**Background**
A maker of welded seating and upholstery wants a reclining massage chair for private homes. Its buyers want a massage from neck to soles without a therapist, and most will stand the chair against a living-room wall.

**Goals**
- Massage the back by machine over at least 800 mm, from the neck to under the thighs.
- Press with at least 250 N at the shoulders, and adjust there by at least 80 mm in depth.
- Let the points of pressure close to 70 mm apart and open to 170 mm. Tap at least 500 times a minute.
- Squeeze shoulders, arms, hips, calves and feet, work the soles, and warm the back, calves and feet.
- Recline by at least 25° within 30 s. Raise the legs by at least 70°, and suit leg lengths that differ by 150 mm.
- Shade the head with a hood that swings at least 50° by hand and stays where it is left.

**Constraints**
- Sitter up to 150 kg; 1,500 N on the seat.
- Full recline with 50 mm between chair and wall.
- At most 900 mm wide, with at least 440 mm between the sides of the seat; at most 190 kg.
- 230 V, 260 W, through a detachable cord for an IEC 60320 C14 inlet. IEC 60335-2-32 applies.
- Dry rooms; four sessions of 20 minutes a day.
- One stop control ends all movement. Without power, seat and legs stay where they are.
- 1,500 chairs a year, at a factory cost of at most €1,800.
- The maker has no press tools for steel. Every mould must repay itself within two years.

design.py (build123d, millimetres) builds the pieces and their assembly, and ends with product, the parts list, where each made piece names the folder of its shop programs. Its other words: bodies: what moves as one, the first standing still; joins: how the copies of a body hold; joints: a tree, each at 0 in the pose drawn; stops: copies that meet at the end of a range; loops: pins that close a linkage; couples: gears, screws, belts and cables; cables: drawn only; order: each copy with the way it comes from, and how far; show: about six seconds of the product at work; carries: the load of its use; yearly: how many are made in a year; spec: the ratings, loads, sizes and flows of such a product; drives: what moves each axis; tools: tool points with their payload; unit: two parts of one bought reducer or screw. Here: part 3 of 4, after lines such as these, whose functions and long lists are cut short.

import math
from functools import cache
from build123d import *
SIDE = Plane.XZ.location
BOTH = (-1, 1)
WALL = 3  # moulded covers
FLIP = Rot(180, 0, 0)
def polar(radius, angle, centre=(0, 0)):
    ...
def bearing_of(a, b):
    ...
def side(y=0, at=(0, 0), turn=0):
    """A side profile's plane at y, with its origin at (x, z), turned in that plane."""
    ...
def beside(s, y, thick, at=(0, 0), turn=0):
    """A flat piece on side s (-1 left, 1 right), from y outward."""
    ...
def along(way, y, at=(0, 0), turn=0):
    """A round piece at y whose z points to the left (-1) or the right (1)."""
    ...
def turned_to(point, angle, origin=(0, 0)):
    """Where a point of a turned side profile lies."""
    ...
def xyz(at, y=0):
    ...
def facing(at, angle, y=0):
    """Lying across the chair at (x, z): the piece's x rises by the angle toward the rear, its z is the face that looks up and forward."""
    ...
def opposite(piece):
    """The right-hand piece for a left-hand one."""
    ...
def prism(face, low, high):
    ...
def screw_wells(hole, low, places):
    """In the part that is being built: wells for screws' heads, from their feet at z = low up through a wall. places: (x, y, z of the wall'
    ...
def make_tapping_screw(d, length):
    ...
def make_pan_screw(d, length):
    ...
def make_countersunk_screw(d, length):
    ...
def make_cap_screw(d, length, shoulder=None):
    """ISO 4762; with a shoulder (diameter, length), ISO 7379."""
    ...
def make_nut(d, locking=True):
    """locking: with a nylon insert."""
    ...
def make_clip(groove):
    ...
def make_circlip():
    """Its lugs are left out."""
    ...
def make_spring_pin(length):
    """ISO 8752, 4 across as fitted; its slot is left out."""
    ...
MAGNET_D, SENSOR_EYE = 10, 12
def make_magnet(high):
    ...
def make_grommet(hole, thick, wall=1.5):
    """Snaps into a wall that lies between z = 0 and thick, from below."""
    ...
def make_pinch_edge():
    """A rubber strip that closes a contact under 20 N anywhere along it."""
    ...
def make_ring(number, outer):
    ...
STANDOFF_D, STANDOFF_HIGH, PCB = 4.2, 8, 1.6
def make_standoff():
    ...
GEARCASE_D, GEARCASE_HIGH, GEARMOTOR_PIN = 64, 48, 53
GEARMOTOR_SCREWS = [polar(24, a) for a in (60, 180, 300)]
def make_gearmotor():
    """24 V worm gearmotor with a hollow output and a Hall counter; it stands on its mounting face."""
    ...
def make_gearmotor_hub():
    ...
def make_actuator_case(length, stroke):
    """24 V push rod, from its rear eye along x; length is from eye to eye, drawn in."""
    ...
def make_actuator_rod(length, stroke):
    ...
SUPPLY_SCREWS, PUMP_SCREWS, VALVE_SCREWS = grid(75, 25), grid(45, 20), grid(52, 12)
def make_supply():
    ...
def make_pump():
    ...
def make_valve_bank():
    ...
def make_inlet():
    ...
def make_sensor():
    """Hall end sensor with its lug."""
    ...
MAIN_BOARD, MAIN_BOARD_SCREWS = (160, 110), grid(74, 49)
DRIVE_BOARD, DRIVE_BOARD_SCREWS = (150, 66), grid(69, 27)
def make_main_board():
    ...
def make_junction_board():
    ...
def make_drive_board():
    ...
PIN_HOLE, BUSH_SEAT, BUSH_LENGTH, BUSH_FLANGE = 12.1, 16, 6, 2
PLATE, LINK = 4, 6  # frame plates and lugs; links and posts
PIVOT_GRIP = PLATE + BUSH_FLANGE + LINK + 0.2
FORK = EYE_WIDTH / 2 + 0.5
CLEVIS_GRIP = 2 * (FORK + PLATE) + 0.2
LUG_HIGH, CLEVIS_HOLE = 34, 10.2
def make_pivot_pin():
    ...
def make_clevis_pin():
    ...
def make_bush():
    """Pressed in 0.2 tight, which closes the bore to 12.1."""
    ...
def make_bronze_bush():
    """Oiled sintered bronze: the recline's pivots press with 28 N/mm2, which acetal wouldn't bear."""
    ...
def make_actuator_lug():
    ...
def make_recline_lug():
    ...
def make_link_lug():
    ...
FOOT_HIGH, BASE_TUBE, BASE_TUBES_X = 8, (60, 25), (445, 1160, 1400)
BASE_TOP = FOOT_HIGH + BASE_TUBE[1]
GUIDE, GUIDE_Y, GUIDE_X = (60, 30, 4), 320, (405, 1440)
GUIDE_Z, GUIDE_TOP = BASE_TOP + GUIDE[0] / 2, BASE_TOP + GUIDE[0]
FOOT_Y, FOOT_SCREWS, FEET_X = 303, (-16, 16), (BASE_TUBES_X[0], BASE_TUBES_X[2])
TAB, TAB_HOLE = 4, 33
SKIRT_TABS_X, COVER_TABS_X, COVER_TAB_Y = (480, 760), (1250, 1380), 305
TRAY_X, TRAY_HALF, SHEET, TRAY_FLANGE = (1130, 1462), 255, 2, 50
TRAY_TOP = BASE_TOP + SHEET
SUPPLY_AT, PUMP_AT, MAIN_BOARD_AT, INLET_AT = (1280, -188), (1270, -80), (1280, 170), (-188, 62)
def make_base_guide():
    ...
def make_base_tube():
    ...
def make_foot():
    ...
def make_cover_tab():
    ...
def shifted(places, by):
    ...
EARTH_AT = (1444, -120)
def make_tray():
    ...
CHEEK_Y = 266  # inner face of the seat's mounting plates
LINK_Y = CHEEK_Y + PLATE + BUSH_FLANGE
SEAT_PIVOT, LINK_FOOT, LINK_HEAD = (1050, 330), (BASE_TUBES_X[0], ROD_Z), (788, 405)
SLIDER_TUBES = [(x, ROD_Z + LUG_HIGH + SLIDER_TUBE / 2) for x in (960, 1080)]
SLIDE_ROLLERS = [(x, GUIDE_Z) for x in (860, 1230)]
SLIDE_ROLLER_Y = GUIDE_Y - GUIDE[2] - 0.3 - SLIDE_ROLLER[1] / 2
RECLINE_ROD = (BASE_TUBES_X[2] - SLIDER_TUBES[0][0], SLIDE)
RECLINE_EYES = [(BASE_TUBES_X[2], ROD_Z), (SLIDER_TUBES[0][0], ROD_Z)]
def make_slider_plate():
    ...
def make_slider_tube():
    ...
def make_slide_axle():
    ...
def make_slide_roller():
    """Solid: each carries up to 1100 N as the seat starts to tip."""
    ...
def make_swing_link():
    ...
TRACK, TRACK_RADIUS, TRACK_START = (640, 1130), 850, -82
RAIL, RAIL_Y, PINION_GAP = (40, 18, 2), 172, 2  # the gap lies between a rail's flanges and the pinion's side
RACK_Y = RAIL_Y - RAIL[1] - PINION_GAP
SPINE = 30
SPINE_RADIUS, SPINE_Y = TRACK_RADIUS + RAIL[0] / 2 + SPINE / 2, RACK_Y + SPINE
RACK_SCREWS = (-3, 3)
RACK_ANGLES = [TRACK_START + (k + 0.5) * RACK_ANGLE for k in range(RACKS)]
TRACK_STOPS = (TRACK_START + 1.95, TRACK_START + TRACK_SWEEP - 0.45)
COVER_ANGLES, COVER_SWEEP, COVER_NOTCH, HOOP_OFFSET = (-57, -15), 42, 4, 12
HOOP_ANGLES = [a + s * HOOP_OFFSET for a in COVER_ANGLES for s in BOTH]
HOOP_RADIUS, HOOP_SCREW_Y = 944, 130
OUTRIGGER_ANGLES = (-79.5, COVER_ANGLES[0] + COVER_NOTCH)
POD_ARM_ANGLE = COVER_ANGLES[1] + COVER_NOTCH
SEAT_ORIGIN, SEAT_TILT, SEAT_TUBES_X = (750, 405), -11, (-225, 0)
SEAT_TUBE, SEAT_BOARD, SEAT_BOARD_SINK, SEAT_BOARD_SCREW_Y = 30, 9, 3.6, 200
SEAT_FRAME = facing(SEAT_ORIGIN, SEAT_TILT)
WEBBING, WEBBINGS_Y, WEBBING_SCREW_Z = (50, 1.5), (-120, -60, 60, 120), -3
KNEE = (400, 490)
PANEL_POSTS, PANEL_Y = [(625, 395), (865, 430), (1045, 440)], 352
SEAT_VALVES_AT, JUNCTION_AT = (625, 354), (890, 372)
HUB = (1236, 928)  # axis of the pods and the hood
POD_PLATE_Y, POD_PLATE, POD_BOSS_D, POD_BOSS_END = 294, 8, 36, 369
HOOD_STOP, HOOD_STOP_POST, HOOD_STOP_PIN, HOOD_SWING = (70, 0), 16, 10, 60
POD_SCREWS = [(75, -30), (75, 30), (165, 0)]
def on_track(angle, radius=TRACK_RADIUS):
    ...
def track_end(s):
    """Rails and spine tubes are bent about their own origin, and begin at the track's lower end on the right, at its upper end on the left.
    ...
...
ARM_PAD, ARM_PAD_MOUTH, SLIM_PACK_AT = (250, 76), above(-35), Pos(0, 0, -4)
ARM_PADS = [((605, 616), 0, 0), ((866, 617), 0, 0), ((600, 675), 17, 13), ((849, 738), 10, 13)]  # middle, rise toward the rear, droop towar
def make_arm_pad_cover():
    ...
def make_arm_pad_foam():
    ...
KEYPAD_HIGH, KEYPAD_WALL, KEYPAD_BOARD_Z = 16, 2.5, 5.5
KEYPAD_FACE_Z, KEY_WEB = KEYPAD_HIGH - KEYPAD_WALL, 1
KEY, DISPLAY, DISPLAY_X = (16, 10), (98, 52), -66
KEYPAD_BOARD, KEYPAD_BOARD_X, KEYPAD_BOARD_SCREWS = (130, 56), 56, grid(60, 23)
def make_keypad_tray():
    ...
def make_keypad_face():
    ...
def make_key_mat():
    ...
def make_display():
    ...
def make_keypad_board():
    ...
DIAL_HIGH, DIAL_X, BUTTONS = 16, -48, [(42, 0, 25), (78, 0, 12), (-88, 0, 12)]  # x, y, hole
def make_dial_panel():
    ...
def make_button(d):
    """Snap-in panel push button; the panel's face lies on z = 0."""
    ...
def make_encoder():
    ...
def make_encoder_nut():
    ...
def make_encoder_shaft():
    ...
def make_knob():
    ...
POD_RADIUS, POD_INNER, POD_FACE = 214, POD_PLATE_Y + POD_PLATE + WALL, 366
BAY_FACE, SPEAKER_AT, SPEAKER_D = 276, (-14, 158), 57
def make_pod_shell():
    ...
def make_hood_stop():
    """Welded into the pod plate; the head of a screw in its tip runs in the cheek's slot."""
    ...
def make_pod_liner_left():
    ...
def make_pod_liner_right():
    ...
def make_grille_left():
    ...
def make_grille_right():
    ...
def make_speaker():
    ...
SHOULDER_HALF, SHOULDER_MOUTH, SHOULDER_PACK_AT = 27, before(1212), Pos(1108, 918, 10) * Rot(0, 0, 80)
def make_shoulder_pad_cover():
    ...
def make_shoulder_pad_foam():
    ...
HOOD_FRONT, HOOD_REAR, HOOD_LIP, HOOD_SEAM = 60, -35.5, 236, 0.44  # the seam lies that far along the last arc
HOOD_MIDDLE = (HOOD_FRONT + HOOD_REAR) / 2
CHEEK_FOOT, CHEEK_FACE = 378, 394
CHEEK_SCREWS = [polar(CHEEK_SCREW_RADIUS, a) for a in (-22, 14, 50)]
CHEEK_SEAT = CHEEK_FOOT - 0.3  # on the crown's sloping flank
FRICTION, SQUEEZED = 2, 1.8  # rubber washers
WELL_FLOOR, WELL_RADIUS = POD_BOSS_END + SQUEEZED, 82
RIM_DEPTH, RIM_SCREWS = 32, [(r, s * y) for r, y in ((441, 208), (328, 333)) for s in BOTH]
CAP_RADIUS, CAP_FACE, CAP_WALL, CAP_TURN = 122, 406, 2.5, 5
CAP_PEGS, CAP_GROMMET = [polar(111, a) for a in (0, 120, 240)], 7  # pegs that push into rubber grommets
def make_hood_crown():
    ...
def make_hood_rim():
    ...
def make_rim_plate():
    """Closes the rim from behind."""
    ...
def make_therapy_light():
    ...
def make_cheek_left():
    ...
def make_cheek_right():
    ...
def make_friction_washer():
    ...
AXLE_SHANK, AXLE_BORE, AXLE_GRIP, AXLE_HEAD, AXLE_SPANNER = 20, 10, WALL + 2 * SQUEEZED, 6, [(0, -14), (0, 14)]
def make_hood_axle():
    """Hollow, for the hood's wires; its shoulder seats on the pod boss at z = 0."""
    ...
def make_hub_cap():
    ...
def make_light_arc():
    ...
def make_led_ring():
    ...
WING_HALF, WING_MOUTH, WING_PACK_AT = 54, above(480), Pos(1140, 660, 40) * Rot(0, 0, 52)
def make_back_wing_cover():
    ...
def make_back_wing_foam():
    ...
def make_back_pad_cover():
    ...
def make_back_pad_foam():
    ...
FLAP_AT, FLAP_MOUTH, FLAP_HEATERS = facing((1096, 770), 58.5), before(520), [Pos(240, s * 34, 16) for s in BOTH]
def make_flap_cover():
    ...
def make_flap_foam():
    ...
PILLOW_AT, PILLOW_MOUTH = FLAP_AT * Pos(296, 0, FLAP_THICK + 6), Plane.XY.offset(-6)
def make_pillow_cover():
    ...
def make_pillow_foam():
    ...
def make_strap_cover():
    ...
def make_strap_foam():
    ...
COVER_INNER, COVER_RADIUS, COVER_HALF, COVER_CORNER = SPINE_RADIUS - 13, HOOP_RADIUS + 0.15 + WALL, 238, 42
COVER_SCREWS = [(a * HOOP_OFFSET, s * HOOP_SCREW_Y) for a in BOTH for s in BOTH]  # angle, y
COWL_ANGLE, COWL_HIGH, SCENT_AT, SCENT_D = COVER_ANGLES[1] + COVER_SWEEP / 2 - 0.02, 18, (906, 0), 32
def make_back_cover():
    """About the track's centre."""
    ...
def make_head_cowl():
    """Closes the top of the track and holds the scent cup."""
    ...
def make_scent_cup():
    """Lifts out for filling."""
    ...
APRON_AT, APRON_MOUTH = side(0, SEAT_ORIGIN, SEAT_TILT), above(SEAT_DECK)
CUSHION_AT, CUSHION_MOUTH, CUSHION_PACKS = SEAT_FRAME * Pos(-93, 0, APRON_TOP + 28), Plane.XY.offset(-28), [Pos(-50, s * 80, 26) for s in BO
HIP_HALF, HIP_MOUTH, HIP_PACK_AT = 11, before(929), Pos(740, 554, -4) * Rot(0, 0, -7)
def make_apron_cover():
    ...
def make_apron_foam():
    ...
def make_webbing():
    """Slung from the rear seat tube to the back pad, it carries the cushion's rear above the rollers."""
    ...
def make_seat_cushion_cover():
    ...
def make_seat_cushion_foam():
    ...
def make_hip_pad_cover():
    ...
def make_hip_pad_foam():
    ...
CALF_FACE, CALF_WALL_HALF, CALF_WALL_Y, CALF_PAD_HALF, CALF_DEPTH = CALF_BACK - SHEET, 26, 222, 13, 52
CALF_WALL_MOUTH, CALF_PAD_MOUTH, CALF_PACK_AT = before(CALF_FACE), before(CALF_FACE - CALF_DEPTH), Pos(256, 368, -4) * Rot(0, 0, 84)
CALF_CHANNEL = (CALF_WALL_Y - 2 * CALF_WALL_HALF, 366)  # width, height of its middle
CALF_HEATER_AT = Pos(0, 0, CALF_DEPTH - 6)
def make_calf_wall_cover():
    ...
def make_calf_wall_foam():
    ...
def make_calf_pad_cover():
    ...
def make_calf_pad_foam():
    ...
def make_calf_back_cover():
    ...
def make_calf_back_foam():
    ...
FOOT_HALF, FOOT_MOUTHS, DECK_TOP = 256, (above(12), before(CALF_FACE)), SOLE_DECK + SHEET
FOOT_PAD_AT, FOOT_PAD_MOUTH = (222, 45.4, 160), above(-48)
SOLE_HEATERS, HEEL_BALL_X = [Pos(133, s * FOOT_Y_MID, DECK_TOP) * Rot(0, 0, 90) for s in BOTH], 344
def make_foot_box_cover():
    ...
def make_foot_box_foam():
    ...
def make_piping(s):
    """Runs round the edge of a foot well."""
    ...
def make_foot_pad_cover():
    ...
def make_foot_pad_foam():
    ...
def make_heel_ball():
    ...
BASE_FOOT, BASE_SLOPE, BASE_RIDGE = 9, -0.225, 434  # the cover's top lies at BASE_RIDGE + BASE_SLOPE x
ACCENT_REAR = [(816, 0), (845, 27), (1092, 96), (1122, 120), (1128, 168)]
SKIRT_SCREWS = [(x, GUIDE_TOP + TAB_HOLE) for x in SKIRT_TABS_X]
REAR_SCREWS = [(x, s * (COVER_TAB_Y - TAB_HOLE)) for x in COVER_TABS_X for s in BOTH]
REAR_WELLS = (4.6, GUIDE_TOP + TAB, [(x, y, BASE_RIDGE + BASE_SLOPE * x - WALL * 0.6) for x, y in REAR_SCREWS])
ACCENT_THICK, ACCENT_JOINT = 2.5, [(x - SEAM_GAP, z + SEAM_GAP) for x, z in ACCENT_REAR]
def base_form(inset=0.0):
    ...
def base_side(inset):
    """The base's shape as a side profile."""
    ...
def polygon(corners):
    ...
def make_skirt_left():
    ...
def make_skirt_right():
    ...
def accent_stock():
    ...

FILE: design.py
@cache
def make_accent_left():
    with BuildPart() as part:
        add(accent_stock())
        add(base_side(-ACCENT_THICK), mode=Mode.INTERSECT)
    return part.part


def make_accent_right():
    return opposite(make_accent_left())


def rear_stock():
    """The rear cover's inner face and the notch for the mains plug."""
    with BuildPart(mode=Mode.PRIVATE) as part:
        with Locations((ACCENT_REAR[0][0], 0, BASE_FOOT + 0.3)):
            Box(800, 800, 300, align=(Align.MIN, Align.CENTER, Align.MIN))
        with BuildSketch(Plane.YZ.offset(TRAY_X[1] + 10)):
            with Locations((INLET_AT[0], 0)):
                Trapezoid(76, INLET_AT[1] + 20, 86, align=(Align.CENTER, Align.MIN))
        extrude(amount=70, mode=Mode.SUBTRACT)
        add(base_form(SHELL_WALL), mode=Mode.SUBTRACT)
    return part.part


def rear_form():
    return base_form() - prism(polygon([(100, 0), *ACCENT_REAR, (1133, 500), (100, 500)]), -400, 400).moved(SIDE)


def make_rear_cover():
    with BuildPart() as part:
        add(rear_stock())
        add(rear_form(), mode=Mode.INTERSECT)
        screw_wells(*REAR_WELLS)
    return part.part


# ================================================================ assembly
def cross_pin(frame, z, length=22):
    return frame * Pos(-length / 2, 0, z) * Rot(0, 90, 0)


def at_each(frame, places, z=0, flip=False):
    return [frame * Pos(x, y, z) * Rot(180 * flip, 0, 0) for x, y in places]


def rod_frame(eyes):
    return side(0, eyes[0], bearing_of(*eyes))


TRAY = Pos(0, 0, BASE_TOP)
CALF_PLATE = Plane.YZ.offset(CALF_BACK - SHEET).location
BRIDGE_FRAME = facing(on_car(BRIDGE), CAR_TURN) * Rot(0, 0, 90)
LEG_MOTOR = Pos(*SCREW_AT, LEG_MOTOR_Z) * Rot(0, 0, 90)
DEPTH_TURN, TAP_TURN, SOLE_TURN = CAR_TURN + DEPTH_MESH - 180, CAR_TURN + 90, 90 - 180 / SOLE_TEETH
BOARDS = [(TRAY * Pos(*MAIN_BOARD_AT), MAIN_BOARD_SCREWS), (BRIDGE_FRAME * Pos(0, 0, -SHEET), DRIVE_BOARD_SCREWS), (CALF_PLATE * Pos(0, LEG_BOARD_Z), DRIVE_BOARD_SCREWS),
          (side(CHEEK_Y + PLATE, JUNCTION_AT), DRIVE_BOARD_SCREWS)]
VALVES = [*((along(-s, s * CHEEK_Y, SEAT_VALVES_AT, 180 * (s < 0)), PLATE) for s in BOTH), (CALF_PLATE * Pos(0, LEG_VALVES_Z, SHEET), SHEET)]
SENSORS = [along(-1, -CAR_Y - CAR_PLATE, on_car(CAR_SENSOR), CAR_TURN), CALF_PLATE * Pos(*LEG_SENSOR, SHEET) * Rot(0, 0, -90)]
SENSOR_SPOT = [a - b for a, b in zip(on_car((CAR_SENSOR[0] + SENSOR_EYE, CAR_SENSOR[1] + 4)), TRACK)]  # from the track's centre
PINCH_EDGES = [Pos(380, 0, SOLE_FLOOR - SHEET) * FLIP, Pos(FOOT_BACK + CAR_PLATE, 0, 52) * Rot(0, 90, 0)]  # under the foot box, and behind it
# Gearmotors: their mounting face, and the plate that their screws pass
TRAVEL_MOTOR, DEPTH_MOTOR = along(-1, CAR_Y, on_car((0, 0)), CAR_TURN + 180), along(1, -CAR_Y, on_car(DEPTH_SHAFT), CAR_TURN + 90)
KNEAD_MOTOR, SOLE_MOTOR = along(-1, HEAD_Y, on_car(KNEAD), CAR_TURN + 180), along(1, -SOLE_MOTOR_Y, SOLE, 90)
GEARMOTORS = [(TRAVEL_MOTOR, CAR_PLATE), (DEPTH_MOTOR, CAR_PLATE), (KNEAD_MOTOR, LINK), (LEG_MOTOR, PLATE), (SOLE_MOTOR, CAR_PLATE)]
TRAVEL_AXLE, DEPTH_AXLE = side(0, on_car((0, 0)), CAR_TURN - 90), side(0, on_car(DEPTH_SHAFT), DEPTH_TURN)
KNEAD_AXLE, TAP_AXLE = side(0, on_car(KNEAD), CAR_TURN + 90), side(0, on_car(TAP_SHAFT), TAP_TURN)
TAP_MOTOR_FRAME = side(HEAD_Y + LINK, on_car(TAP_MOTOR), CAR_TURN)
PIVOTS = [(s, s * CHEEK_Y, at) for at in (SEAT_PIVOT, LINK_FOOT, LINK_HEAD) for s in BOTH] + [(-s, s * (CHEEK_Y + PLATE), KNEE) for s in BOTH]
LUGS = [(RECLINE_EYES[0], 90), (RECLINE_EYES[1], -90), (LEG_EYES[0], SEAT_TILT - 90), (LEG_EYES[1], 0)]
SLEEVE_TOP = LEG_TOP - BUSH_FLANGE


def crank_pin(s):
    return on_car((TAP_SHAFT[0], TAP_SHAFT[1] - s * CRANK))


RIMS = [facing(HUB, HOOD_FRONT), facing(HUB, HOOD_REAR) * FLIP]
COWL = facing(TRACK, COWL_ANGLE)
DIAL_FACE = DIAL_AT * Pos(0, 0, DIAL_HIGH)
ARM_PAD_FRAMES = [facing(at, rise, s * (ARM_SLOT_BACK - ARM_PAD[1] / 2 + 2)) * Rot(0, 0, 90 + 90 * s) * Rot(-droop, 0, 0) for s in BOTH for at, rise, droop in ARM_PADS]
SHOULDER_FRAMES = [side(s * (POD_INNER - WALL - SHOULDER_HALF)) for s in BOTH]
WING_FRAMES = [side(s * (RAIL_Y + WING_HALF)) for s in BOTH]
HIP_FRAMES = [side(s * (CHEEK_Y - HIP_HALF)) for s in BOTH]
CALF_WALL_FRAMES = [side(y) for y in (-CALF_WALL_Y, 0, CALF_WALL_Y)]
CALF_PAD_FRAMES = [side(s * (CALF_WALL_Y / 2 + u * (CALF_CHANNEL[0] / 2 - CALF_PAD_HALF))) for s in BOTH for u in (1, -1)]
CALF_BACK_FRAMES = [facing((CALF_FACE, CALF_CHANNEL[1]), 90, s * CALF_WALL_Y / 2) for s in BOTH]
FOOT_PAD_FRAMES = [Pos(FOOT_PAD_AT[0], s * FOOT_Y_MID + u * FOOT_PAD_AT[1], FOOT_PAD_AT[2]) * Rot(0, 0, -7 * u) * SIDE for s in BOTH for u in BOTH]
LARGE_PACKS = [*(frame * at for frames, at in ((SHOULDER_FRAMES, SHOULDER_PACK_AT), (WING_FRAMES, WING_PACK_AT), (HIP_FRAMES, HIP_PACK_AT), (CALF_PAD_FRAMES, CALF_PACK_AT)) for frame in frames),
               *(CUSHION_AT * at for at in CUSHION_PACKS)]
HEATERS = [*(FLAP_AT * at for at in FLAP_HEATERS), *(frame * CALF_HEATER_AT for frame in CALF_BACK_FRAMES), *SOLE_HEATERS]

if __name__ == "__main__":
    assembly = Compound(children=[
        *[Pos(sum(GUIDE_X) / 2, s * GUIDE_Y, GUIDE_Z) * Plane((0, 0, 0), x_dir=(0, 0, s), z_dir=(1, 0, 0)).location * make_base_guide() for s in BOTH],  # Base guide
        *[side(0, (x, BASE_TOP - BASE_TUBE[1] / 2)) * make_base_tube() for x in BASE_TUBES_X],  # Base tube
        *[beside(s, CHEEK_Y, PLATE, (LINK_FOOT[0], BASE_TOP), 90) * make_link_lug() for s in BOTH],  # Link lug
        *[beside(s, FORK, PLATE, polar(-LUG_HIGH, turn, eye), turn) * make_recline_lug() for eye, turn in LUGS[:2] for s in BOTH],  # Recline lug
        *[beside(s, FORK, PLATE, polar(-LUG_HIGH, turn, eye), turn) * make_actuator_lug() for eye, turn in LUGS[2:] for s in BOTH],  # Actuator lug
        *[beside(s, GUIDE_Y - TAB, TAB, (x, GUIDE_TOP)) * make_cover_tab() for s in BOTH for x in SKIRT_TABS_X],  # Cover tab
        *[Pos(x, s * COVER_TAB_Y, GUIDE_TOP) * Rot(0, 0, 90 + 90 * s) * make_cover_tab() for s in BOTH for x in COVER_TABS_X],  # Cover tab
        TRAY * make_tray(),  # Tray-1
        *[Pos(x, s * FOOT_Y, FOOT_HIGH) * make_foot() for x in FEET_X for s in BOTH],  # Foot
        *[Pos(x + u, s * FOOT_Y, FOOT_HIGH - 3.5) * FLIP * make_tapping_screw(4.2, 13) for x in FEET_X for s in BOTH for u in FOOT_SCREWS],  # Foot screw
        Pos(*SUPPLY_AT, TRAY_TOP) * make_supply(),  # Power supply-1
        Pos(*PUMP_AT, TRAY_TOP) * make_pump(),  # Air pump-1
        *[place * make_pan_screw(4, 8) for place in at_each(TRAY, shifted(SUPPLY_SCREWS, SUPPLY_AT) + shifted(PUMP_SCREWS, PUMP_AT), 0, True)],  # Tray screw
        Pos(*EARTH_AT, TRAY_TOP) * make_pan_screw(4, 8),  # Earth screw-1
        Pos(*EARTH_AT, BASE_TOP) * FLIP * make_nut(4),  # Earth nut-1
        Plane.YZ.offset(TRAY_X[1]).location * Pos(*INLET_AT) * make_inlet(),  # Mains inlet-1
        BOARDS[0][0] * Pos(0, 0, STANDOFF_HIGH) * make_main_board(),  # Main board-1
        *[frame * Pos(0, 0, STANDOFF_HIGH) * make_drive_board() for frame, _ in BOARDS[1:3]],  # Drive board
        BOARDS[3][0] * Pos(0, 0, STANDOFF_HIGH) * make_junction_board(),  # Junction board-1
        *[place * make_standoff() for frame, screws in BOARDS for place in at_each(frame, screws)],  # Standoff
        *[place * make_pan_screw(3, 6) for frame, screws in BOARDS for place in at_each(frame, screws, STANDOFF_HIGH + PCB)],  # Board screw
        *[frame * make_valve_bank() for frame, _ in VALVES],  # Valve bank
        *[place * make_pan_screw(4, 8) for frame, thick in VALVES for place in at_each(frame, VALVE_SCREWS, -thick, True)],  # Valve screw
        *[frame * make_sensor() for frame in SENSORS],  # Sensor
        SENSORS[0] * Pos(0, 0, 3) * make_pan_screw(3, 6),  # Track sensor screw-1
        SENSORS[1] * Pos(0, 0, 3) * make_tapping_screw(2.9, 6.5),  # Leg sensor screw-1
        *[along(1, RACK_WEB - RACK_Y, turned_to(SENSOR_SPOT, end, TRACK)) * make_magnet(5) for end in TRAVEL],  # Track magnet
        Pos(FOOT_BACK, LEG_SENSOR[0], LEG_SENSOR[1] - SENSOR_EYE) * Rot(0, -90, 0) * make_magnet(20),  # Leg magnet-1
        *[frame * make_pinch_edge() for frame in PINCH_EDGES],  # Pinch edge
        *[CALF_PLATE * Pos(*at) * make_grommet(CALF_PORT_D, SHEET) for at in CALF_PORTS],  # Calf grommet
        *[along(-s, s * (CHEEK_Y + PLATE), PANEL_PORT) * make_grommet(PANEL_PORT_D, PLATE) for s in BOTH],  # Seat grommet
        *[along(s, s * POD_PLATE_Y, turned_to(POD_PORT, 0, HUB)) * make_grommet(POD_PORT_D, POD_PLATE) for s in BOTH],  # Pod grommet

        *[beside(s, LINK_Y, LINK) * make_slider_plate() for s in BOTH],  # Slider plate
        *[side(LINK_Y, at) * make_slider_tube() for at in SLIDER_TUBES],  # Slider tube
        *[along(s, s * LINK_Y, at) * make_slide_axle() for s in BOTH for at in SLIDE_ROLLERS],  # Slide axle
        *[side(s * SLIDE_ROLLER_Y, at) * make_slide_roller() for s in BOTH for at in SLIDE_ROLLERS],  # Slide roller
        *[beside(s, LINK_Y, LINK, LINK_FOOT, bearing_of(LINK_FOOT, LINK_HEAD)) * make_swing_link() for s in BOTH],  # Swing link
        *[along(way, y, at) * make_pivot_pin() for way, y, at in PIVOTS],  # Pivot pin
        *[along(way, y + way * PIVOT_GRIP, at, 90) * make_clip(9) for way, y, at in PIVOTS],  # Pivot clip
        *[along(way, y + way * (PLATE + BUSH_FLANGE), at) * make_bronze_bush() for way, y, at in PIVOTS],  # Pivot bush
        rod_frame(RECLINE_EYES) * make_actuator_case(*RECLINE_ROD),  # Recline actuator-1
        rod_frame(RECLINE_EYES) * make_actuator_rod(*RECLINE_ROD),  # Recline rod-1
        rod_frame(LEG_EYES) * make_actuator_case(*LEG_ROD),  # Leg actuator-1
        rod_frame(LEG_EYES) * make_actuator_rod(*LEG_ROD),  # Leg rod-1
        *[along(1, -FORK - PLATE, eye) * make_clevis_pin() for eye, _ in LUGS],  # Clevis pin
        *[along(1, CLEVIS_GRIP - FORK - PLATE, eye, turn + 180) * make_clip(8) for eye, turn in LUGS],  # Clevis clip

        *[along(-s, s * RAIL_Y, TRACK, track_end(s)) * make_rail() for s in BOTH],  # Rail
        *[side(s * (RACK_Y + SPINE / 2), TRACK, TRACK_START) * make_spine() for s in BOTH],  # Spine
        *[facing(on_track(a, HOOP_RADIUS), a + 90) * make_hoop() for a in HOOP_ANGLES],  # Hoop
        *[along(s, s * SPINE_Y, on_track(a, SPINE_RADIUS), a) * make_outrigger() for s in BOTH for a in OUTRIGGER_ANGLES],  # Outrigger
        *[along(s, s * SPINE_Y, on_track(POD_ARM_ANGLE, SPINE_RADIUS), POD_ARM_ANGLE) * make_pod_arm() for s in BOTH],  # Pod arm
        *[beside(s, POD_PLATE_Y, POD_PLATE, HUB) * make_pod_plate() for s in BOTH],  # Pod plate
        *[along(s, s * POD_PLATE_Y, HUB) * make_pod_boss() for s in BOTH],  # Pod boss
        *[beside(s, CHEEK_Y, PLATE) * make_mounting_plate() for s in BOTH],  # Mounting plate
        *[along(s, s * (CHEEK_Y + PLATE), at) * make_panel_post() for s in BOTH for at in PANEL_POSTS],  # Panel post

        *[side(0, SEAT_ORIGIN, SEAT_TILT) * Pos(x, 0) * make_seat_tube() for x in SEAT_TUBES_X],  # Seat tube
        SEAT_FRAME * Pos(0, 0, SEAT_TUBE / 2) * make_seat_board(),  # Seat board-1
        *[place * make_pan_screw(3, 10) for place in at_each(SEAT_FRAME, SEAT_BOARD_SCREWS, SEAT_TUBE / 2 + SEAT_BOARD - SEAT_BOARD_SINK)],  # Seat board screw
        *[along(-s, s * RACK_Y, TRACK, a) * make_rack() for s in BOTH for a in RACK_ANGLES],  # Rack
        *[along(s, s * SPINE_Y, on_track(a + b, SPINE_RADIUS)) * make_tapping_screw(3.5, 38) for s in BOTH for a in RACK_ANGLES for b in RACK_SCREWS],  # Rack screw
        *[along(-s, s * (RAIL_Y - RAIL[2]), on_track(a), a) * make_track_gate() for s in BOTH for a in TRACK_STOPS],  # Track gate

        *[beside(s, CAR_Y, CAR_PLATE, on_car((0, 0)), CAR_TURN) * make_carriage_plate() for s in BOTH],  # Carriage plate
        side(CAR_Y, on_car(TIE)) * make_carriage_tie(),  # Carriage tie-1
        *[beside(s, BRACKET_Y, LINK, on_car((0, 0)), CAR_TURN) * make_shaft_bracket() for s in BOTH],  # Shaft bracket
        BRIDGE_FRAME * make_carriage_bridge(),  # Carriage bridge-1
        *[along(s, s * CAR_Y, on_car(TOP_AXLE)) * make_wheel_axle() for s in BOTH],  # Wheel axle
        *[side(s * GUIDE_WHEEL_Y, on_car(at)) * make_guide_wheel() for at in ((0, 0), TOP_AXLE) for s in BOTH],  # Guide wheel
        *[along(-s, s * y, on_car(at)) * make_bush() for y, at in ((CAR_Y + CAR_PLATE, (0, 0)), (CAR_Y + CAR_PLATE, DEPTH_SHAFT), (HEAD_Y + LINK, (0, 0))) for s in BOTH],  # Bush
        *[along(-s, s * (BRACKET_Y + LINK), on_car(at)) * make_bush() for at in ((0, 0), DEPTH_SHAFT) for s in BOTH],  # Bush
        TRAVEL_MOTOR * make_gearmotor(),  # Travel gearmotor-1
        TRAVEL_MOTOR * Rot(0, 0, 90) * make_gearmotor_hub(),  # Travel hub-1
        DEPTH_MOTOR * make_gearmotor(),  # Depth gearmotor-1
        along(1, -CAR_Y, on_car(DEPTH_SHAFT), DEPTH_TURN) * make_gearmotor_hub(),  # Depth hub-1
        KNEAD_MOTOR * make_gearmotor(),  # Kneading gearmotor-1
        KNEAD_MOTOR * Rot(0, 0, 90) * make_gearmotor_hub(),  # Kneading hub-1
        LEG_MOTOR * make_gearmotor(),  # Extension gearmotor-1
        LEG_MOTOR * Rot(0, 0, 90) * make_gearmotor_hub(),  # Extension hub-1
        SOLE_MOTOR * make_gearmotor(),  # Sole gearmotor-1
        SOLE_MOTOR * make_gearmotor_hub(),  # Sole hub-1
        *[place * make_pan_screw(5, 12) for frame, thick in GEARMOTORS for place in at_each(frame, GEARMOTOR_SCREWS, -thick, True)],  # Motor screw
        TRAVEL_AXLE * make_travel_shaft(),  # Travel shaft-1
        DEPTH_AXLE * make_depth_shaft(),  # Depth shaft-1
        KNEAD_AXLE * make_kneading_shaft(),  # Kneading shaft-1
        TAP_AXLE * make_tapping_shaft(),  # Tapping shaft-1
        *[along(-s, s * RACK_Y, on_car((0, 0)), CAR_TURN - 90) * make_pinion() for s in BOTH],  # Pinion
        *[along(s, s * DEPTH_PINION_Y, on_car(DEPTH_SHAFT), DEPTH_TURN) * make_pinion() for s in BOTH],  # Pinion
        *[along(s, s * COLLAR_Y, on_car((0, 0)), CAR_TURN - 90) * make_collar() for s in BOTH],  # Collar
        *[cross_pin(TRAVEL_AXLE, z) * make_spring_pin(22) for z in TRAVEL_PINS],  # Travel pin
        *[cross_pin(DEPTH_AXLE, z) * make_spring_pin(22) for z in DEPTH_PINS],  # Depth pin
        *[cross_pin(KNEAD_AXLE, z) * make_spring_pin(22) for z in KNEAD_PINS],  # Kneading pin
        cross_pin(TAP_AXLE, PULLEY_PIN - BELT_Y) * make_spring_pin(22),  # Tapping pin-1
        *[along(s, s * DEPTH_HALF, on_car(DEPTH_SHAFT), CAR_TURN) * make_clip(9) for s in BOTH],  # Shaft clip
        *[beside(s, HEAD_Y, LINK, on_car((0, 0)), CAR_TURN) * make_head_plate() for s in BOTH],  # Head plate
        *[side(HEAD_Y, on_car(at)) * make_head_spacer() for at in HEAD_SPACERS],  # Head spacer
        *[along(s, s * (HEAD_Y + LINK), on_car(at)) * make_pan_screw(5, 16) for s in BOTH for at in HEAD_SPACERS],  # Head screw
        *[along(s, s * HEAD_Y, on_car(at)) * make_ring(6901, True) for at in (KNEAD, TAP_SHAFT) for s in BOTH],  # Shaft bearing
        *[along(s, s * HEAD_Y, on_car(at)) * make_ring(6901, False) for at in (KNEAD, TAP_SHAFT) for s in BOTH],  # Shaft bearing ring
        *[on_arm(s) * make_wobble_boss() for s in BOTH],  # Wobble boss
        *[on_arm(s, -ARM_FROM) * make_ring(6005, True) for s in BOTH],  # Arm bearing
        *[on_arm(s, -ARM_FROM) * make_ring(6005, False) for s in BOTH],  # Arm bearing ring
        *[on_arm(s, ARM_FROM) * make_circlip() for s in BOTH],  # Arm circlip
        *[on_arm(s) * make_arm_hub() for s in BOTH],  # Arm hub
        *[on_arm(s, ARM_FROM + PLATE * (s > 0)) * Rot(180 * (s > 0), 0, 0) * make_arm() for s in BOTH],  # Arm
        *[on_arm(s, ARM_FROM + PLATE, at) * make_pan_screw(4, 12) for s in BOTH for at in ARM_SCREWS],  # Arm screw
        *[on_arm(s, ARM_FROM - 0.6 - ROLLER_WIDTH / 2, at) * make_massage_roller() for s in BOTH for at in ROLLERS],  # Massage roller
        *[on_arm(s, ARM_FROM - ROLLER_SHOULDER[1], at) * FLIP * make_cap_screw(6, 31, ROLLER_SHOULDER) for s in BOTH for at in ROLLERS],  # Roller axle
        *[on_arm(s, ARM_FROM + PLATE, at) * make_nut(6) for s in BOTH for at in ROLLERS],  # Roller nut
        *[side(s * BALL_Y, crank_pin(s), bearing_of(crank_pin(s), on_car(ARM_BALL))) * make_ball_link() for s in BOTH],  # Tapping link
        *[side(s * BALL_Y, crank_pin(s)) * make_link_ball() for s in BOTH],  # Link ball
        *[on_arm(s, BALL_OUT, TAIL) * make_link_ball() for s in BOTH],  # Link ball
        *[along(s, s * (TAP_HALF + BALL_LENGTH), crank_pin(s)) * make_cap_screw(4, 30) for s in BOTH],  # Link screw
        *[on_arm(s, BALL_OUT + BALL_LENGTH / 2, TAIL) * make_cap_screw(4, 30) for s in BOTH],  # Link screw
        *[on_arm(s, ARM_FROM, TAIL) * FLIP * make_nut(4) for s in BOTH],  # Link nut
        TAP_MOTOR_FRAME * make_tapping_motor(),  # Tapping motor-1
        TAP_MOTOR_FRAME * make_tapping_rotor(),  # Tapping rotor-1
        *[place * make_pan_screw(3, 10) for place in at_each(TAP_MOTOR_FRAME, TAP_MOTOR_SCREWS, LINK)],  # Tapping motor screw
        side(BELT_Y, on_car(TAP_MOTOR), CAR_TURN) * make_motor_pulley(),  # Motor pulley-1
        side(BELT_Y - PULLEY_SCREW, on_car(TAP_MOTOR), CAR_TURN) * Pos(MOTOR_FLAT + 4, 0) * Rot(0, 90, 0) * make_set_screw(),  # Pulley screw-1
        side(BELT_Y, on_car(TAP_SHAFT), TAP_TURN) * make_tapping_pulley(),  # Tapping pulley-1
        side(BELT_Y, on_car(TAP_MOTOR), bearing_of(on_car(TAP_MOTOR), on_car(TAP_SHAFT))) * make_belt(),  # Belt-1

        *[beside(s, LEG_Y, LINK) * make_knee_plate() for s in BOTH],  # Knee plate
        side(LEG_Y, KNEE_TUBE) * make_knee_tube(),  # Knee tube-1
        CALF_PLATE * make_calf_plate(),  # Calf plate-1
        *[Pos(LEG_GUIDE_X, s * LEG_GUIDE_Y, LEG_TOP) * FLIP * Rot(0, 0, 90) * make_leg_guide() for s in BOTH],  # Leg guide
        *[cross_pin(Pos(LEG_GUIDE_X, s * LEG_GUIDE_Y) * Rot(0, 0, 90), LEG_TOP - LEG_STOP, 28) * make_spring_pin(28) for s in BOTH],  # Leg stop
        Pos(*SCREW_AT, LEG_MOTOR_Z - PLATE) * make_motor_bracket(),  # Motor bracket-1
        LEG_MOTOR * Rot(0, 0, 90) * make_lead_screw(),  # Lead screw-1
        cross_pin(LEG_MOTOR * Rot(0, 0, 90), GEARMOTOR_PIN) * make_spring_pin(22),  # Lead screw pin-1
        Pos(*SCREW_AT, NUT_Z) * make_lead_nut(),  # Lead nut-1
        Pos(*SCREW_AT, NUT_Z) * make_nut_bracket(),  # Nut bracket-1
        *[place * make_pan_screw(4, 10) for place in at_each(Pos(*SCREW_AT, NUT_Z), NUT_SCREWS, -6, True)],  # Nut screw
        Plane.YZ.offset(FOOT_BACK).location * make_foot_plate(),  # Foot plate-1
        *[Pos(LEG_GUIDE_X, s * LEG_GUIDE_Y, SLEEVE_TOP) * FLIP * make_sleeve() for s in BOTH],  # Sleeve
        *[Pos(LEG_GUIDE_X, s * LEG_GUIDE_Y, SLEEVE_TOP - SLEEVE_LENGTH * low) * Rot(180 * (not low), 0, 0) * make_sleeve_bush() for s in BOTH for low in (0, 1)],  # Sleeve bush
        *[beside(s, y, CAR_PLATE) * make_sole_plate() for s, y in ((-1, SOLE_Y), (1, SOLE_Y), (-1, SOLE_MOTOR_Y))],  # Sole plate
        Pos(0, 0, SOLE_FLOOR - SHEET) * make_sole_floor(),  # Sole floor-1
        Pos(0, 0, SOLE_DECK) * make_sole_deck(),  # Sole deck-1
        *[along(-s, s * (SOLE_Y + CAR_PLATE), at) * make_bush() for at in SOLE_SHAFTS for s in BOTH],  # Bush
        *[side(0, at, SOLE_TURN) * make_sole_shaft() for at in SOLE_SHAFTS],  # Sole shaft
        side(0, SOLE, 90) * make_sole_drive_shaft(),  # Sole drive shaft-1
        *[along(1, SOLE_GEAR_Y, at, turn) * make_sole_gear() for at, turn in ((SOLE_SHAFTS[0], SOLE_TURN), (SOLE_SHAFTS[1], SOLE_TURN), (SOLE, 90))],  # Sole gear
        *[along(s, s * (FOOT_Y_MID - SOLE_ROLLER[1] / 2), at, SOLE_TURN) * make_sole_roller() for at in SOLE_SHAFTS for s in BOTH],  # Sole roller
        *[cross_pin(side(0, at, SOLE_TURN), z) * make_spring_pin(22) for at in SOLE_SHAFTS for z in SOLE_PINS],  # Sole pin
        *[cross_pin(side(0, SOLE, 90), z) * make_spring_pin(22) for z in SOLE_DRIVE_PINS],  # Sole pin
        *[along(s, s * SOLE_HALF, at, 90) * make_clip(9) for at in SOLE_SHAFTS for s in BOTH],  # Shaft clip

        SIDE * make_skirt_left(),  # Skirt left-1
        SIDE * make_skirt_right(),  # Skirt right-1
        SIDE * make_accent_left(),  # Accent left-1
        SIDE * make_accent_right(),  # Accent right-1
        make_rear_cover(),  # Rear cover-1
        *[along(s, s * (GUIDE_Y + WALL), at) * make_pan_screw(4, 8) for s in BOTH for at in SKIRT_SCREWS],  # Cover screw
        *[Pos(*at, GUIDE_TOP + TAB + WALL) * make_pan_screw(4, 8) for at in REAR_SCREWS],  # Cover screw

        SIDE * make_side_frame_left(),  # Side frame left-1
        SIDE * make_side_frame_right(),  # Side frame right-1
        SIDE * make_side_shell_left(),  # Side shell left-1
        SIDE * make_side_shell_right(),  # Side shell right-1
        SIDE * make_lens_left(),  # Lens left-1
        SIDE * make_lens_right(),  # Lens right-1
        SIDE * make_strip_left(),  # Strip left-1
        SIDE * make_strip_right(),  # Strip right-1
        SIDE * make_armrest_cover_left(),  # Armrest cover left-1
        SIDE * make_armrest_cover_right(),  # Armrest cover right-1
        SIDE * make_armrest_foam_left(),  # Armrest foam left-1
        SIDE * make_armrest_foam_right(),  # Armrest foam right-1
        *[along(-s, s * PANEL_Y, at) * make_countersunk_screw(5, 25) for s in BOTH for at in SHELL_SCREWS + LENS_SCREWS],  # Shell screw
        *[along(-s, s * CHEEK_Y, at) * make_cap_screw(8, 100) for s in BOTH for at in PANEL_POSTS],  # Panel bolt
        *[along(s, s * (PANEL_Y + PLATE), at) * make_nut(8, False) for s in BOTH for at in PANEL_POSTS],  # Panel nut
        *[along(s, s * PANEL_Y, FRAME_PORT) * make_grommet(FRAME_PORT_D, PLATE) for s in BOTH],  # Panel grommet
        *[frame * make_arm_pad_cover() for frame in ARM_PAD_FRAMES],  # Arm pad cover
        *[frame * make_arm_pad_foam() for frame in ARM_PAD_FRAMES],  # Arm pad foam
        KEYPAD_AT * make_keypad_tray(),  # Keypad tray-1
        KEYPAD_AT * Pos(KEYPAD_BOARD_X, 0, KEYPAD_BOARD_Z) * make_keypad_board(),  # Keypad board-1
        *[place * make_tapping_screw(2.9, 6.5) for place in at_each(KEYPAD_AT * Pos(KEYPAD_BOARD_X, 0), KEYPAD_BOARD_SCREWS, KEYPAD_BOARD_Z + PCB)],  # Keypad screw
        KEYPAD_AT * Pos(0, 0, KEYPAD_FACE_Z) * make_keypad_face(),  # Keypad face-1
        KEYPAD_AT * Pos(0, 0, KEYPAD_FACE_Z) * make_key_mat(),  # Key mat-1
        KEYPAD_AT * Pos(DISPLAY_X, 0, KEYPAD_FACE_Z) * make_display(),  # Display-1
        DIAL_AT * make_dial_panel(),  # Dial panel-1
        DIAL_FACE * Pos(*BUTTONS[0][:2]) * make_button(BUTTONS[0][2]),  # Stop button-1
        *[DIAL_FACE * Pos(x, y) * make_button(d) for x, y, d in BUTTONS[1:]],  # Posture button
        DIAL_FACE * Pos(DIAL_X, 0) * make_encoder(),  # Encoder-1
        DIAL_FACE * Pos(DIAL_X, 0) * make_encoder_shaft(),  # Encoder shaft-1
        DIAL_FACE * Pos(DIAL_X, 0) * make_encoder_nut(),  # Encoder nut-1
        DIAL_FACE * Pos(DIAL_X, 0) * make_knob(),  # Knob-1

        side(0, HUB) * make_pod_liner_left(),  # Pod liner left-1
        side(0, HUB) * make_pod_liner_right(),  # Pod liner right-1
        side(0, HUB) * make_grille_left(),  # Grille left-1
        side(0, HUB) * make_grille_right(),  # Grille right-1
        *[along(s, s * (BAY_FACE + WALL), turned_to(SPEAKER_AT, 0, HUB)) * make_speaker() for s in BOTH],  # Speaker
        *[along(s, 0, HUB) * make_pod_shell() for s in BOTH],  # Pod shell
        *[along(-s, s * POD_PLATE_Y, at) * make_tapping_screw(4.2, 25) for s in BOTH for at in shifted(POD_SCREWS, HUB)],  # Pod screw
        *[along(s, s * POD_PLATE_Y, turned_to(HOOD_STOP, 0, HUB)) * make_hood_stop() for s in BOTH],  # Hood stop
        *[along(s, s * POD_BOSS_END, turned_to(HOOD_STOP, 0, HUB)) * make_cap_screw(6, 10) for s in BOTH],  # Hood stop screw
        *[along(s, s * (y - (FRICTION - SQUEEZED) / 2), HUB) * make_friction_washer() for s in BOTH for y in (POD_BOSS_END, WELL_FLOOR + WALL)],  # Friction washer
        *[along(s, s * POD_BOSS_END, HUB) * make_hood_axle() for s in BOTH],  # Hood axle
        side(0, HUB, HOOD_MIDDLE) * make_hood_crown(),  # Hood crown-1
        *[frame * make_rim_plate() for frame in RIMS],  # Rim plate
        *[frame * make_hood_rim() for frame in RIMS],  # Hood rim
        *[place * make_tapping_screw(3.5, 13) for frame in RIMS for place in at_each(frame, RIM_SCREWS, flip=True)],  # Rim screw
        RIMS[0] * Pos(468, 0) * make_therapy_light(),  # Therapy light-1
        side(0, HUB) * make_cheek_left(),  # Cheek left-1
        side(0, HUB) * make_cheek_right(),  # Cheek right-1
        *[along(-s, s * (CHEEK_SEAT - WALL - 0.05), at) * make_tapping_screw(3.5, 13) for s in BOTH for at in shifted(CHEEK_SCREWS, HUB)],  # Cheek screw
        *[along(s, 0, HUB, CAP_TURN) * make_hub_cap() for s in BOTH],  # Hub cap
        *[along(-s, s * CHEEK_FACE, turned_to(at, CAP_TURN, HUB)) * make_grommet(CAP_GROMMET, WALL, 1.7) for s in BOTH for at in CAP_PEGS],  # Cap grommet
        *[along(s, 0, HUB, CAP_TURN) * make_light_arc() for s in BOTH],  # Light arc
        *[along(s, 0, HUB, CAP_TURN) * make_led_ring() for s in BOTH],  # LED ring

        *[side(0, TRACK, a) * make_back_cover() for a in COVER_ANGLES],  # Back cover
        *[facing(on_track(a + b, COVER_RADIUS), a + b - 90, y) * make_pan_screw(4, 8) for a in COVER_ANGLES for b, y in COVER_SCREWS],  # Back cover screw
        COWL * make_head_cowl(),  # Head cowl-1
        COWL * Pos(*SCENT_AT, COWL_HIGH) * make_scent_cup(),  # Scent cup-1
        *[frame * make_shoulder_pad_cover() for frame in SHOULDER_FRAMES],  # Shoulder pad cover
        *[frame * make_shoulder_pad_foam() for frame in SHOULDER_FRAMES],  # Shoulder pad foam
        *[frame * make_back_wing_cover() for frame in WING_FRAMES],  # Back wing cover
        *[frame * make_back_wing_foam() for frame in WING_FRAMES],  # Back wing foam
        SIDE * make_back_pad_cover(),  # Back pad cover-1
        SIDE * make_back_pad_foam(),  # Back pad foam-1
        FLAP_AT * make_flap_cover(),  # Flap cover-1
        FLAP_AT * make_flap_foam(),  # Flap foam-1
        PILLOW_AT * make_pillow_cover(),  # Pillow cover-1
        PILLOW_AT * make_pillow_foam(),  # Pillow foam-1
        SIDE * make_strap_cover(),  # Strap cover-1
        SIDE * make_strap_foam(),  # Strap foam-1
        APRON_AT * make_apron_cover(),  # Apron cover-1
        APRON_AT * make_apron_foam(),  # Apron foam-1
        *[side(y, SEAT_ORIGIN, SEAT_TILT) * make_webbing() for y in WEBBINGS_Y],  # Webbing
        *[SEAT_FRAME * Pos(SEAT_TUBE / 2 + WEBBING[1], y, WEBBING_SCREW_Z) * Rot(0, 90, 0) * make_pan_screw(3, 6) for y in WEBBINGS_Y],  # Webbing screw
        CUSHION_AT * make_seat_cushion_cover(),  # Seat cushion cover-1
        CUSHION_AT * make_seat_cushion_foam(),  # Seat cushion foam-1
        *[frame * make_hip_pad_cover() for frame in HIP_FRAMES],  # Hip pad cover
        *[frame * make_hip_pad_foam() for frame in HIP_FRAMES],  # Hip pad foam
        *[frame * make_calf_wall_cover() for frame in CALF_WALL_FRAMES],  # Calf wall cover
        *[frame * make_calf_wall_foam() for frame in CALF_WALL_FRAMES],  # Calf wall foam
        *[frame * make_calf_back_cover() for frame in CALF_BACK_FRAMES],  # Calf back cover
        *[frame * make_calf_back_foam() for frame in CALF_BACK_FRAMES],  # Calf back foam
        *[frame * make_calf_pad_cover() for frame in CALF_PAD_FRAMES],  # Calf pad cover
        *[frame * make_calf_pad_foam() for frame in CALF_PAD_FRAMES],  # Calf pad foam
        SIDE * make_foot_box_cover(),  # Foot box cover-1
        SIDE * make_foot_box_foam(),  # Foot box foam-1
        *[frame * make_foot_pad_cover() for frame in FOOT_PAD_FRAMES],  # Foot pad cover
        *[frame * make_foot_pad_foam() for frame in FOOT_PAD_FRAMES],  # Foot pad foam
        make_piping(-1),  # Piping left-1
        make_piping(1),  # Piping right-1
        *[Pos(HEEL_BALL_X, s * FOOT_Y_MID, DECK_TOP) * make_heel_ball() for s in BOTH],  # Heel ball
        *[frame * make_air_pack(LARGE_PACK) for frame in LARGE_PACKS],  # Large air pack
        *[frame * SLIM_PACK_AT * make_air_pack(SLIM_PACK) for frame in ARM_PAD_FRAMES + FOOT_PAD_FRAMES],  # Slim air pack
        *[frame * make_heater() for frame in HEATERS],  # Heater
    ])


# ================================================================ product
def n(name, *numbers):
    return [f"{name}-{k}" for k in numbers or (1,)]


def upto(name, last, first=1):
    return n(name, *range(first, last + 1))


def made(material, finish, *names):
    return {name: {"folder": name.lower().replace(" ", "_"), "material": material, "finish": finish} for name in names}


def bought(what, *names, **more):
    return {name: {"bought": what, **more} for name in names}


def tapped(d, places, start, end):
    return [{"male": False, "d": d, "pitch": {3: 0.5, 4: 0.7, 5: 0.8, 8: 1.25}[d], "from": [x, y, start], "to": [x, y, end]} for x, y in places]


def handed(*names):
    return [f"{name} {hand}" for name in names for hand in ("left", "right")]


def gearmotor(name, ratio, torque, disc=False):
    what = f"{name.lower()} worm-gear motor 24 V, {ratio}:1, {torque} N m, with Hall counter{' and code disc' * disc}"
    return {**bought(what, f"{name} gearmotor", grams=950, finish="zinc steel", threads=tapped(5, GEARMOTOR_SCREWS, 0, 12)), **bought(what, f"{name} hub", grams=90, finish="white plastic")}


def joined(how, *pairs):
    """Each pair is two lists of copies of one length, or a list and one copy for them all."""
    return [[a, others[k % len(others)], how] for ones, others in pairs for k, a in enumerate(ones)]


def put(copies, way=None, travel=60, **more):
    return {"put": copies, **({"from": [round(v, 5) for v in way], "travel": travel} if way else {}), **more}


def group(name, steps, way, travel, **more):
    return [{"group": name, "steps": steps}, put([f"@{name}"], way, travel, **more)]


def heading(angle):
    return Vector(*xyz(polar(1, angle)))


def normal(frame):
    return Plane(frame).z_dir


def hinge(name, on, moves, at, y=0, axis=(0, -1, 0), **more):
    return {"name": name, "type": "hinge", "on": on, "moves": moves, "at": xyz(at, y), "axis": list(axis), **more}


def spot(frame):
    return (frame.position.X, frame.position.Z), frame.position.Y


X, Y, Z = Vector(1, 0, 0), Vector(0, 1, 0), Vector(0, 0, 1)
HANDS = [(-1, 1, "left"), (1, 2, "right")]  # side, number of its copy, name
SITTER = heading(CAR_TURN + 90)
STEEL, BLACK, ZINC = "mild steel S235", "black paint", "zinc steel"
LEATHER, PEARL, GREY = "#c4b2a0 leather", "#cbbba8 paint", "#7d808c paint"
PADS = {"Arm pad": 8, "Shoulder pad": 2, "Back wing": 2, "Back pad": 1, "Flap": 1, "Pillow": 1, "Strap": 1, "Apron": 1, "Seat cushion": 1, "Hip pad": 2, "Calf wall": 3, "Calf back": 2, "Calf pad": 4, "Foot box": 1, "Foot pad": 4}

PIECES = {
    **made(STEEL, BLACK, "Base tube", "Link lug", "Recline lug", "Actuator lug", "Cover tab", "Tray", "Slide axle", "Swing link", "Rail", "Spine", "Hoop", "Outrigger", "Pod arm", "Pod plate", "Pod boss", "Hood stop",
           "Mounting plate", "Panel post", "Seat tube", "Carriage plate", "Carriage tie", "Shaft bracket", "Carriage bridge", "Wheel axle", "Knee plate", "Knee tube", "Calf plate", "Leg guide", "Motor bracket", "Nut bracket", "Foot plate", "Sleeve",
           "Sole plate", "Sole floor", "Sole deck"),
    **made("structural steel S355", BLACK, "Base guide", "Slider plate", "Slider tube"),
    **made(STEEL, ZINC, "Arm"), **made("steel C45", ZINC, "Head plate"),
    **made("free-cutting steel 11SMnPb30", ZINC, "Pivot pin", "Clevis pin", "Collar", "Wobble boss"),
    **made("alloy steel 42CrMo4", "blackened steel", "Travel shaft", "Depth shaft"),
    **made("steel C45", "blackened steel", "Kneading shaft", "Tapping shaft", "Sole shaft", "Sole drive shaft", "Pinion"),
    **made("aluminium 6061-T6", "aluminium", "Arm hub", "Motor pulley", "Tapping pulley"),
    **made("acetal (POM)", "white plastic", "Bush", "Sleeve bush", "Massage roller", "Sole gear", "Sole roller", "Slide roller"),
    **made("PA6", "white plastic", "Guide wheel"),
    **made("PA6-GF30", "black plastic", "Rack"),
    **made("rubber NR", "black rubber", "Foot", "Track gate"),
    **made("plywood", BLACK, "Seat board"),
    **made("FR4", "green", "Main board", "Drive board", "Junction board"),
    **bought("TAPPING 4.2x13", "Foot screw"), **bought("TAPPING 3.5x38", "Rack screw"),
    **bought("TAPPING 2.9x6.5", "Leg sensor screw"), **bought("ISO7045 M3x6", "Board screw", "Track sensor screw", "Webbing screw"), **bought("ISO7045 M3x10", "Tapping motor screw", "Seat board screw"),
    **bought("ISO7045 M4x8", "Tray screw", "Earth screw", "Valve screw", "Cover screw"), **bought("ISO7045 M4x12", "Arm screw"), **bought("ISO7045 M4x10", "Nut screw"),
    # The screws of the carriage, and the hood's axles and stop screws, go in with thread lock.
    **bought("ISO7045 M5x12", "Motor screw"), **bought("ISO7045 M5x16", "Head screw"), **bought("ISO4762 M4x30", "Link screw"), **bought("ISO4026 M3x4", "Pulley screw"),
    **bought("ISO10511 M4", "Link nut", "Earth nut"), **bought("ISO7040 M6", "Roller nut"), **bought("STANDOFF M3x8", "Standoff"),
    **bought("DIN6799 9", "Pivot clip", "Shaft clip"), **bought("DIN6799 8", "Clevis clip"),
    **bought("spring pin ISO 8752, 4 x 22", "Travel pin", "Depth pin", "Kneading pin", "Tapping pin", "Lead screw pin", "Sole pin", material="spring steel", finish="blackened steel"),
    **bought("spring pin ISO 8752, 4 x 28", "Leg stop", material="spring steel", finish="blackened steel"),
    **bought("retaining ring DIN 471, 25 x 1.2", "Arm circlip", material="spring steel", finish="blackened steel", flexible=True),
    **bought("BEARING 6901", "Shaft bearing", "Shaft bearing ring"), **bought("BEARING 6005", "Arm bearing", "Arm bearing ring"),
    **bought("shoulder screw ISO 7379, 8 x 20, M6", "Roller axle", material="steel", threads=[{"male": True, "d": 6, "pitch": 1, "from": [0, 0, -20], "to": [0, 0, -31]}]),
    **bought("hexagon spacer M5 x 60", "Head spacer", material="steel", finish=ZINC, threads=tapped(5, [(0, 0)], 0, 2 * HEAD_Y)),
    **bought("ball link M4, 65 between centres", "Tapping link", grams=14, finish="black plastic"), **bought("ball link M4, 65 between centres", "Link ball", grams=10, finish="steel"),
    **bought("elastic endless flat belt 8 x 1.2, 6% shorter than its way", "Belt", material="rubber", finish="black rubber"),
    **bought("lead screw Tr12 x 3 with flanged polymer nut", "Lead screw", grams=230, finish="steel"), **bought("lead screw Tr12 x 3 with flanged polymer nut", "Lead nut", grams=20, finish="white plastic"),
    **gearmotor("Travel", 80, 10), **gearmotor("Depth", 600, 21, True), **gearmotor("Kneading", 50, 8, True), **gearmotor("Extension", 10, 1.2), **gearmotor("Sole", 60, 3),
    **bought("DC motor 24 V 55 W, 42 frame, 3000 rpm, with Hall counter", "Tapping motor", grams=270, finish=ZINC, threads=tapped(3, TAP_MOTOR_SCREWS, 0, -6)), **bought("DC motor 24 V 55 W, 42 frame, 3000 rpm, with Hall counter", "Tapping rotor", grams=90, finish="steel"),
    **bought("linear actuator 24 V 6000 N, 265 stroke, with counter and end switches", "Recline actuator", grams=1900, finish="black plastic"),

    **bought("linear actuator 24 V 6000 N, 265 stroke, with counter and end switches", "Recline rod", grams=600, finish="aluminium"),
    **bought("linear actuator 24 V 3000 N, 112 stroke, with counter and end switches", "Leg actuator", grams=1400, finish="black plastic"),
    **bought("linear actuator 24 V 3000 N, 112 stroke, with counter and end switches", "Leg rod", grams=300, finish="aluminium"),
    **bought("enclosed power supply 230 V to 24 V 10 A, with terminal cover", "Power supply", grams=760, finish="aluminium", threads=tapped(4, SUPPLY_SCREWS, 0, 8)),
    **bought("diaphragm air pump 24 V 20 W, with relief valve at 35 kPa", "Air pump", grams=850, finish="grey plastic", threads=tapped(4, PUMP_SCREWS, 0, 8)),
    **bought("solenoid valve bank 24 V, six 3/2 valves that vent without power", "Valve bank", grams=260, finish="blue plastic", threads=tapped(4, VALVE_SCREWS, 0, 8)),
    **bought("IEC 60320 C14 inlet with switch and 5 x 20 fuse T3.15 A", "Mains inlet", grams=30, finish="black plastic", material="PA6"),
    **bought("Hall switch 5 V, 5 mT", "Sensor", grams=4, finish="black plastic"),
    **bought("MAGNET 10x5", "Track magnet"), **bought("MAGNET 10x20", "Leg magnet"),
    **bought("pressure-sensitive safety edge 14 x 360, 5 V, self-adhesive", "Pinch edge", grams=35, material="rubber", finish="black rubber"),
    **bought("flanged sintered bronze bush 12 x 16 x 8", "Pivot bush", material="sintered bronze", finish="bronze"),
    **{f"{name} grommet": {"bought": f"rubber grommet for a hole of {d} in a wall of {thick}", "material": "rubber", "finish": "black rubber"} for name, d, thick in (
        ("Calf", CALF_PORT_D, SHEET), ("Seat", PANEL_PORT_D, PLATE), ("Panel", FRAME_PORT_D, PLATE), ("Pod", POD_PORT_D, POD_PLATE), ("Cap", CAP_GROMMET, WALL))},
    **bought("upholstery webbing 50 x 1.5 with an eyelet", "Webbing", material="fabric", finish="black fabric"),
    **made(STEEL, BLACK, *handed("Side frame")),
    **made("leather", LEATHER, *handed("Armrest cover"), *(f"{name} cover" for name in PADS)),
    **made("foam", "#e6dfc4 foam", *handed("Armrest foam"), *(f"{name} foam" for name in PADS)),
    **made("ABS", PEARL, *handed("Side shell", "Cheek", "Skirt"), "Rear cover", "Hub cap", "Back cover", "Dial panel"),
    **made("ABS", GREY, *handed("Lens", "Pod liner"), "Pod shell", "Hood crown", "Hood rim"),
    **made("ABS", "chrome", *handed("Strip"), "Keypad tray"),
    **made("ABS", "#8a7a68 paint", *handed("Accent")),
    **made("ABS", "#202024 plastic", *handed("Grille"), "Keypad face", "Head cowl", "Rim plate"),
    **made("PC", "#4a6cf0 plastic", "Light arc"),
    **made("PP", "white plastic", "Scent cup"),
    **made("rubber EPDM", "#45454c rubber", "Key mat", "Heel ball", "Friction washer"),
    **made("aluminium 6061-T6", "aluminium", "Knob"),
    **made("free-cutting steel 11SMnPb30", ZINC, "Hood axle"),
    **made("FR4", "green", "Keypad board"),
    **bought("WOOD 5x25", "Shell screw"), **bought("ISO4762 M8x100", "Panel bolt"), **bought("ISO4762 M6x10", "Hood stop screw"), **bought("TAPPING 2.9x6.5", "Keypad screw"), **bought("TAPPING 4.2x25", "Pod screw"),
    **bought("TAPPING 3.5x13", "Rim screw", "Cheek screw"), **bought("ISO7045 M4x8", "Back cover screw"), **bought("ISO4032 M8", "Panel nut"),
    **bought("colour display module 3.9 inch, 5 V, serial", "Display", grams=45, finish="#6b625a plastic", material="glass"),
    **bought("panel push button 25, latching, normally closed, 24 V 10 A", "Stop button", grams=22, finish="steel"),
    **bought("panel push button 12, 24 V 0.1 A", "Posture button", grams=6, finish="steel"),
    **bought("rotary encoder with detents, 6 mm knurled shaft", "Encoder shaft", grams=3, finish="steel"),
    **bought("rotary encoder with detents, 6 mm knurled shaft", "Encoder", grams=4, finish="steel", threads=[{"male": True, "d": 7, "pitch": 0.75, "from": [0, 0, -2], "to": [0, 0, 4]}]),
    **bought("thin nut M7 x 0.75", "Encoder nut", material="steel", finish=ZINC, threads=[{"male": False, "d": 7, "pitch": 0.75, "from": [0, 0, 0], "to": [0, 0, 2]}]),
    **bought("loudspeaker 57, 8 ohm 3 W", "Speaker", grams=70, finish="black plastic"),
    **bought("LED ring segment 24 V 2 W, blue", "LED ring", grams=8, finish="white plastic"),
    **bought("LED bar 24 V 3 W, blue", "Therapy light", grams=20, finish="white plastic"),
    **bought("air bag of four pleated cells, TPU-coated nylon, 40 kPa", "Large air pack", grams=70, material="fabric", finish="black fabric"),
    **bought("air bag of two pleated cells, TPU-coated nylon, 40 kPa", "Slim air pack", grams=25, material="fabric", finish="black fabric"),
    **bought("carbon-fibre heating mat 24 V 8 W with thermistor and thermal fuse", "Heater", grams=20, material="felt", finish="grey felt"),
    **bought("piping cord 7, covered", *handed("Piping"), material="rubber", finish="#7d6f6c rubber"),
}
PIECES["Hood axle"]["threads"] = [{"male": True, "d": HOOD_THREAD, "pitch": 2, "from": [0, 0, -4], "to": [0, 0, -AXLE_SHANK]}]
PIECES["Pod boss"]["threads"] = [{"male": False, "d": HOOD_THREAD, "pitch": 2, "from": [0, 0, POD_BOSS_END - POD_PLATE_Y], "to": [0, 0, POD_BOSS_END - POD_PLATE_Y - POD_BOSS_THREAD]}]


def pads(**counts):
    """The covers and foams of these pads."""
    return [copy for name, count in counts.items() for part in ("cover", "foam") for copy in upto(f"{name.replace('_', ' ').capitalize()} {part}", count)]


def pair(name):
    return [f"{piece}-1" for piece in handed(name)]


BODIES = {
    "base": [],
    "slider": [*upto("Slider plate", 2), *upto("Slider tube", 2), *upto("Slide axle", 4), *n("Recline lug", 3, 4), *n("Pivot bush", 1, 2), "Recline rod-1", "Clevis pin-2", "Clevis clip-2"],
    **{f"slide roller {k}": n("Slide roller", k) for k in (1, 2, 3, 4)},
    **{f"{hand} swing link": [f"Swing link-{k}", *n("Pivot bush", 2 + k, 4 + k)] for s, k, hand in HANDS},
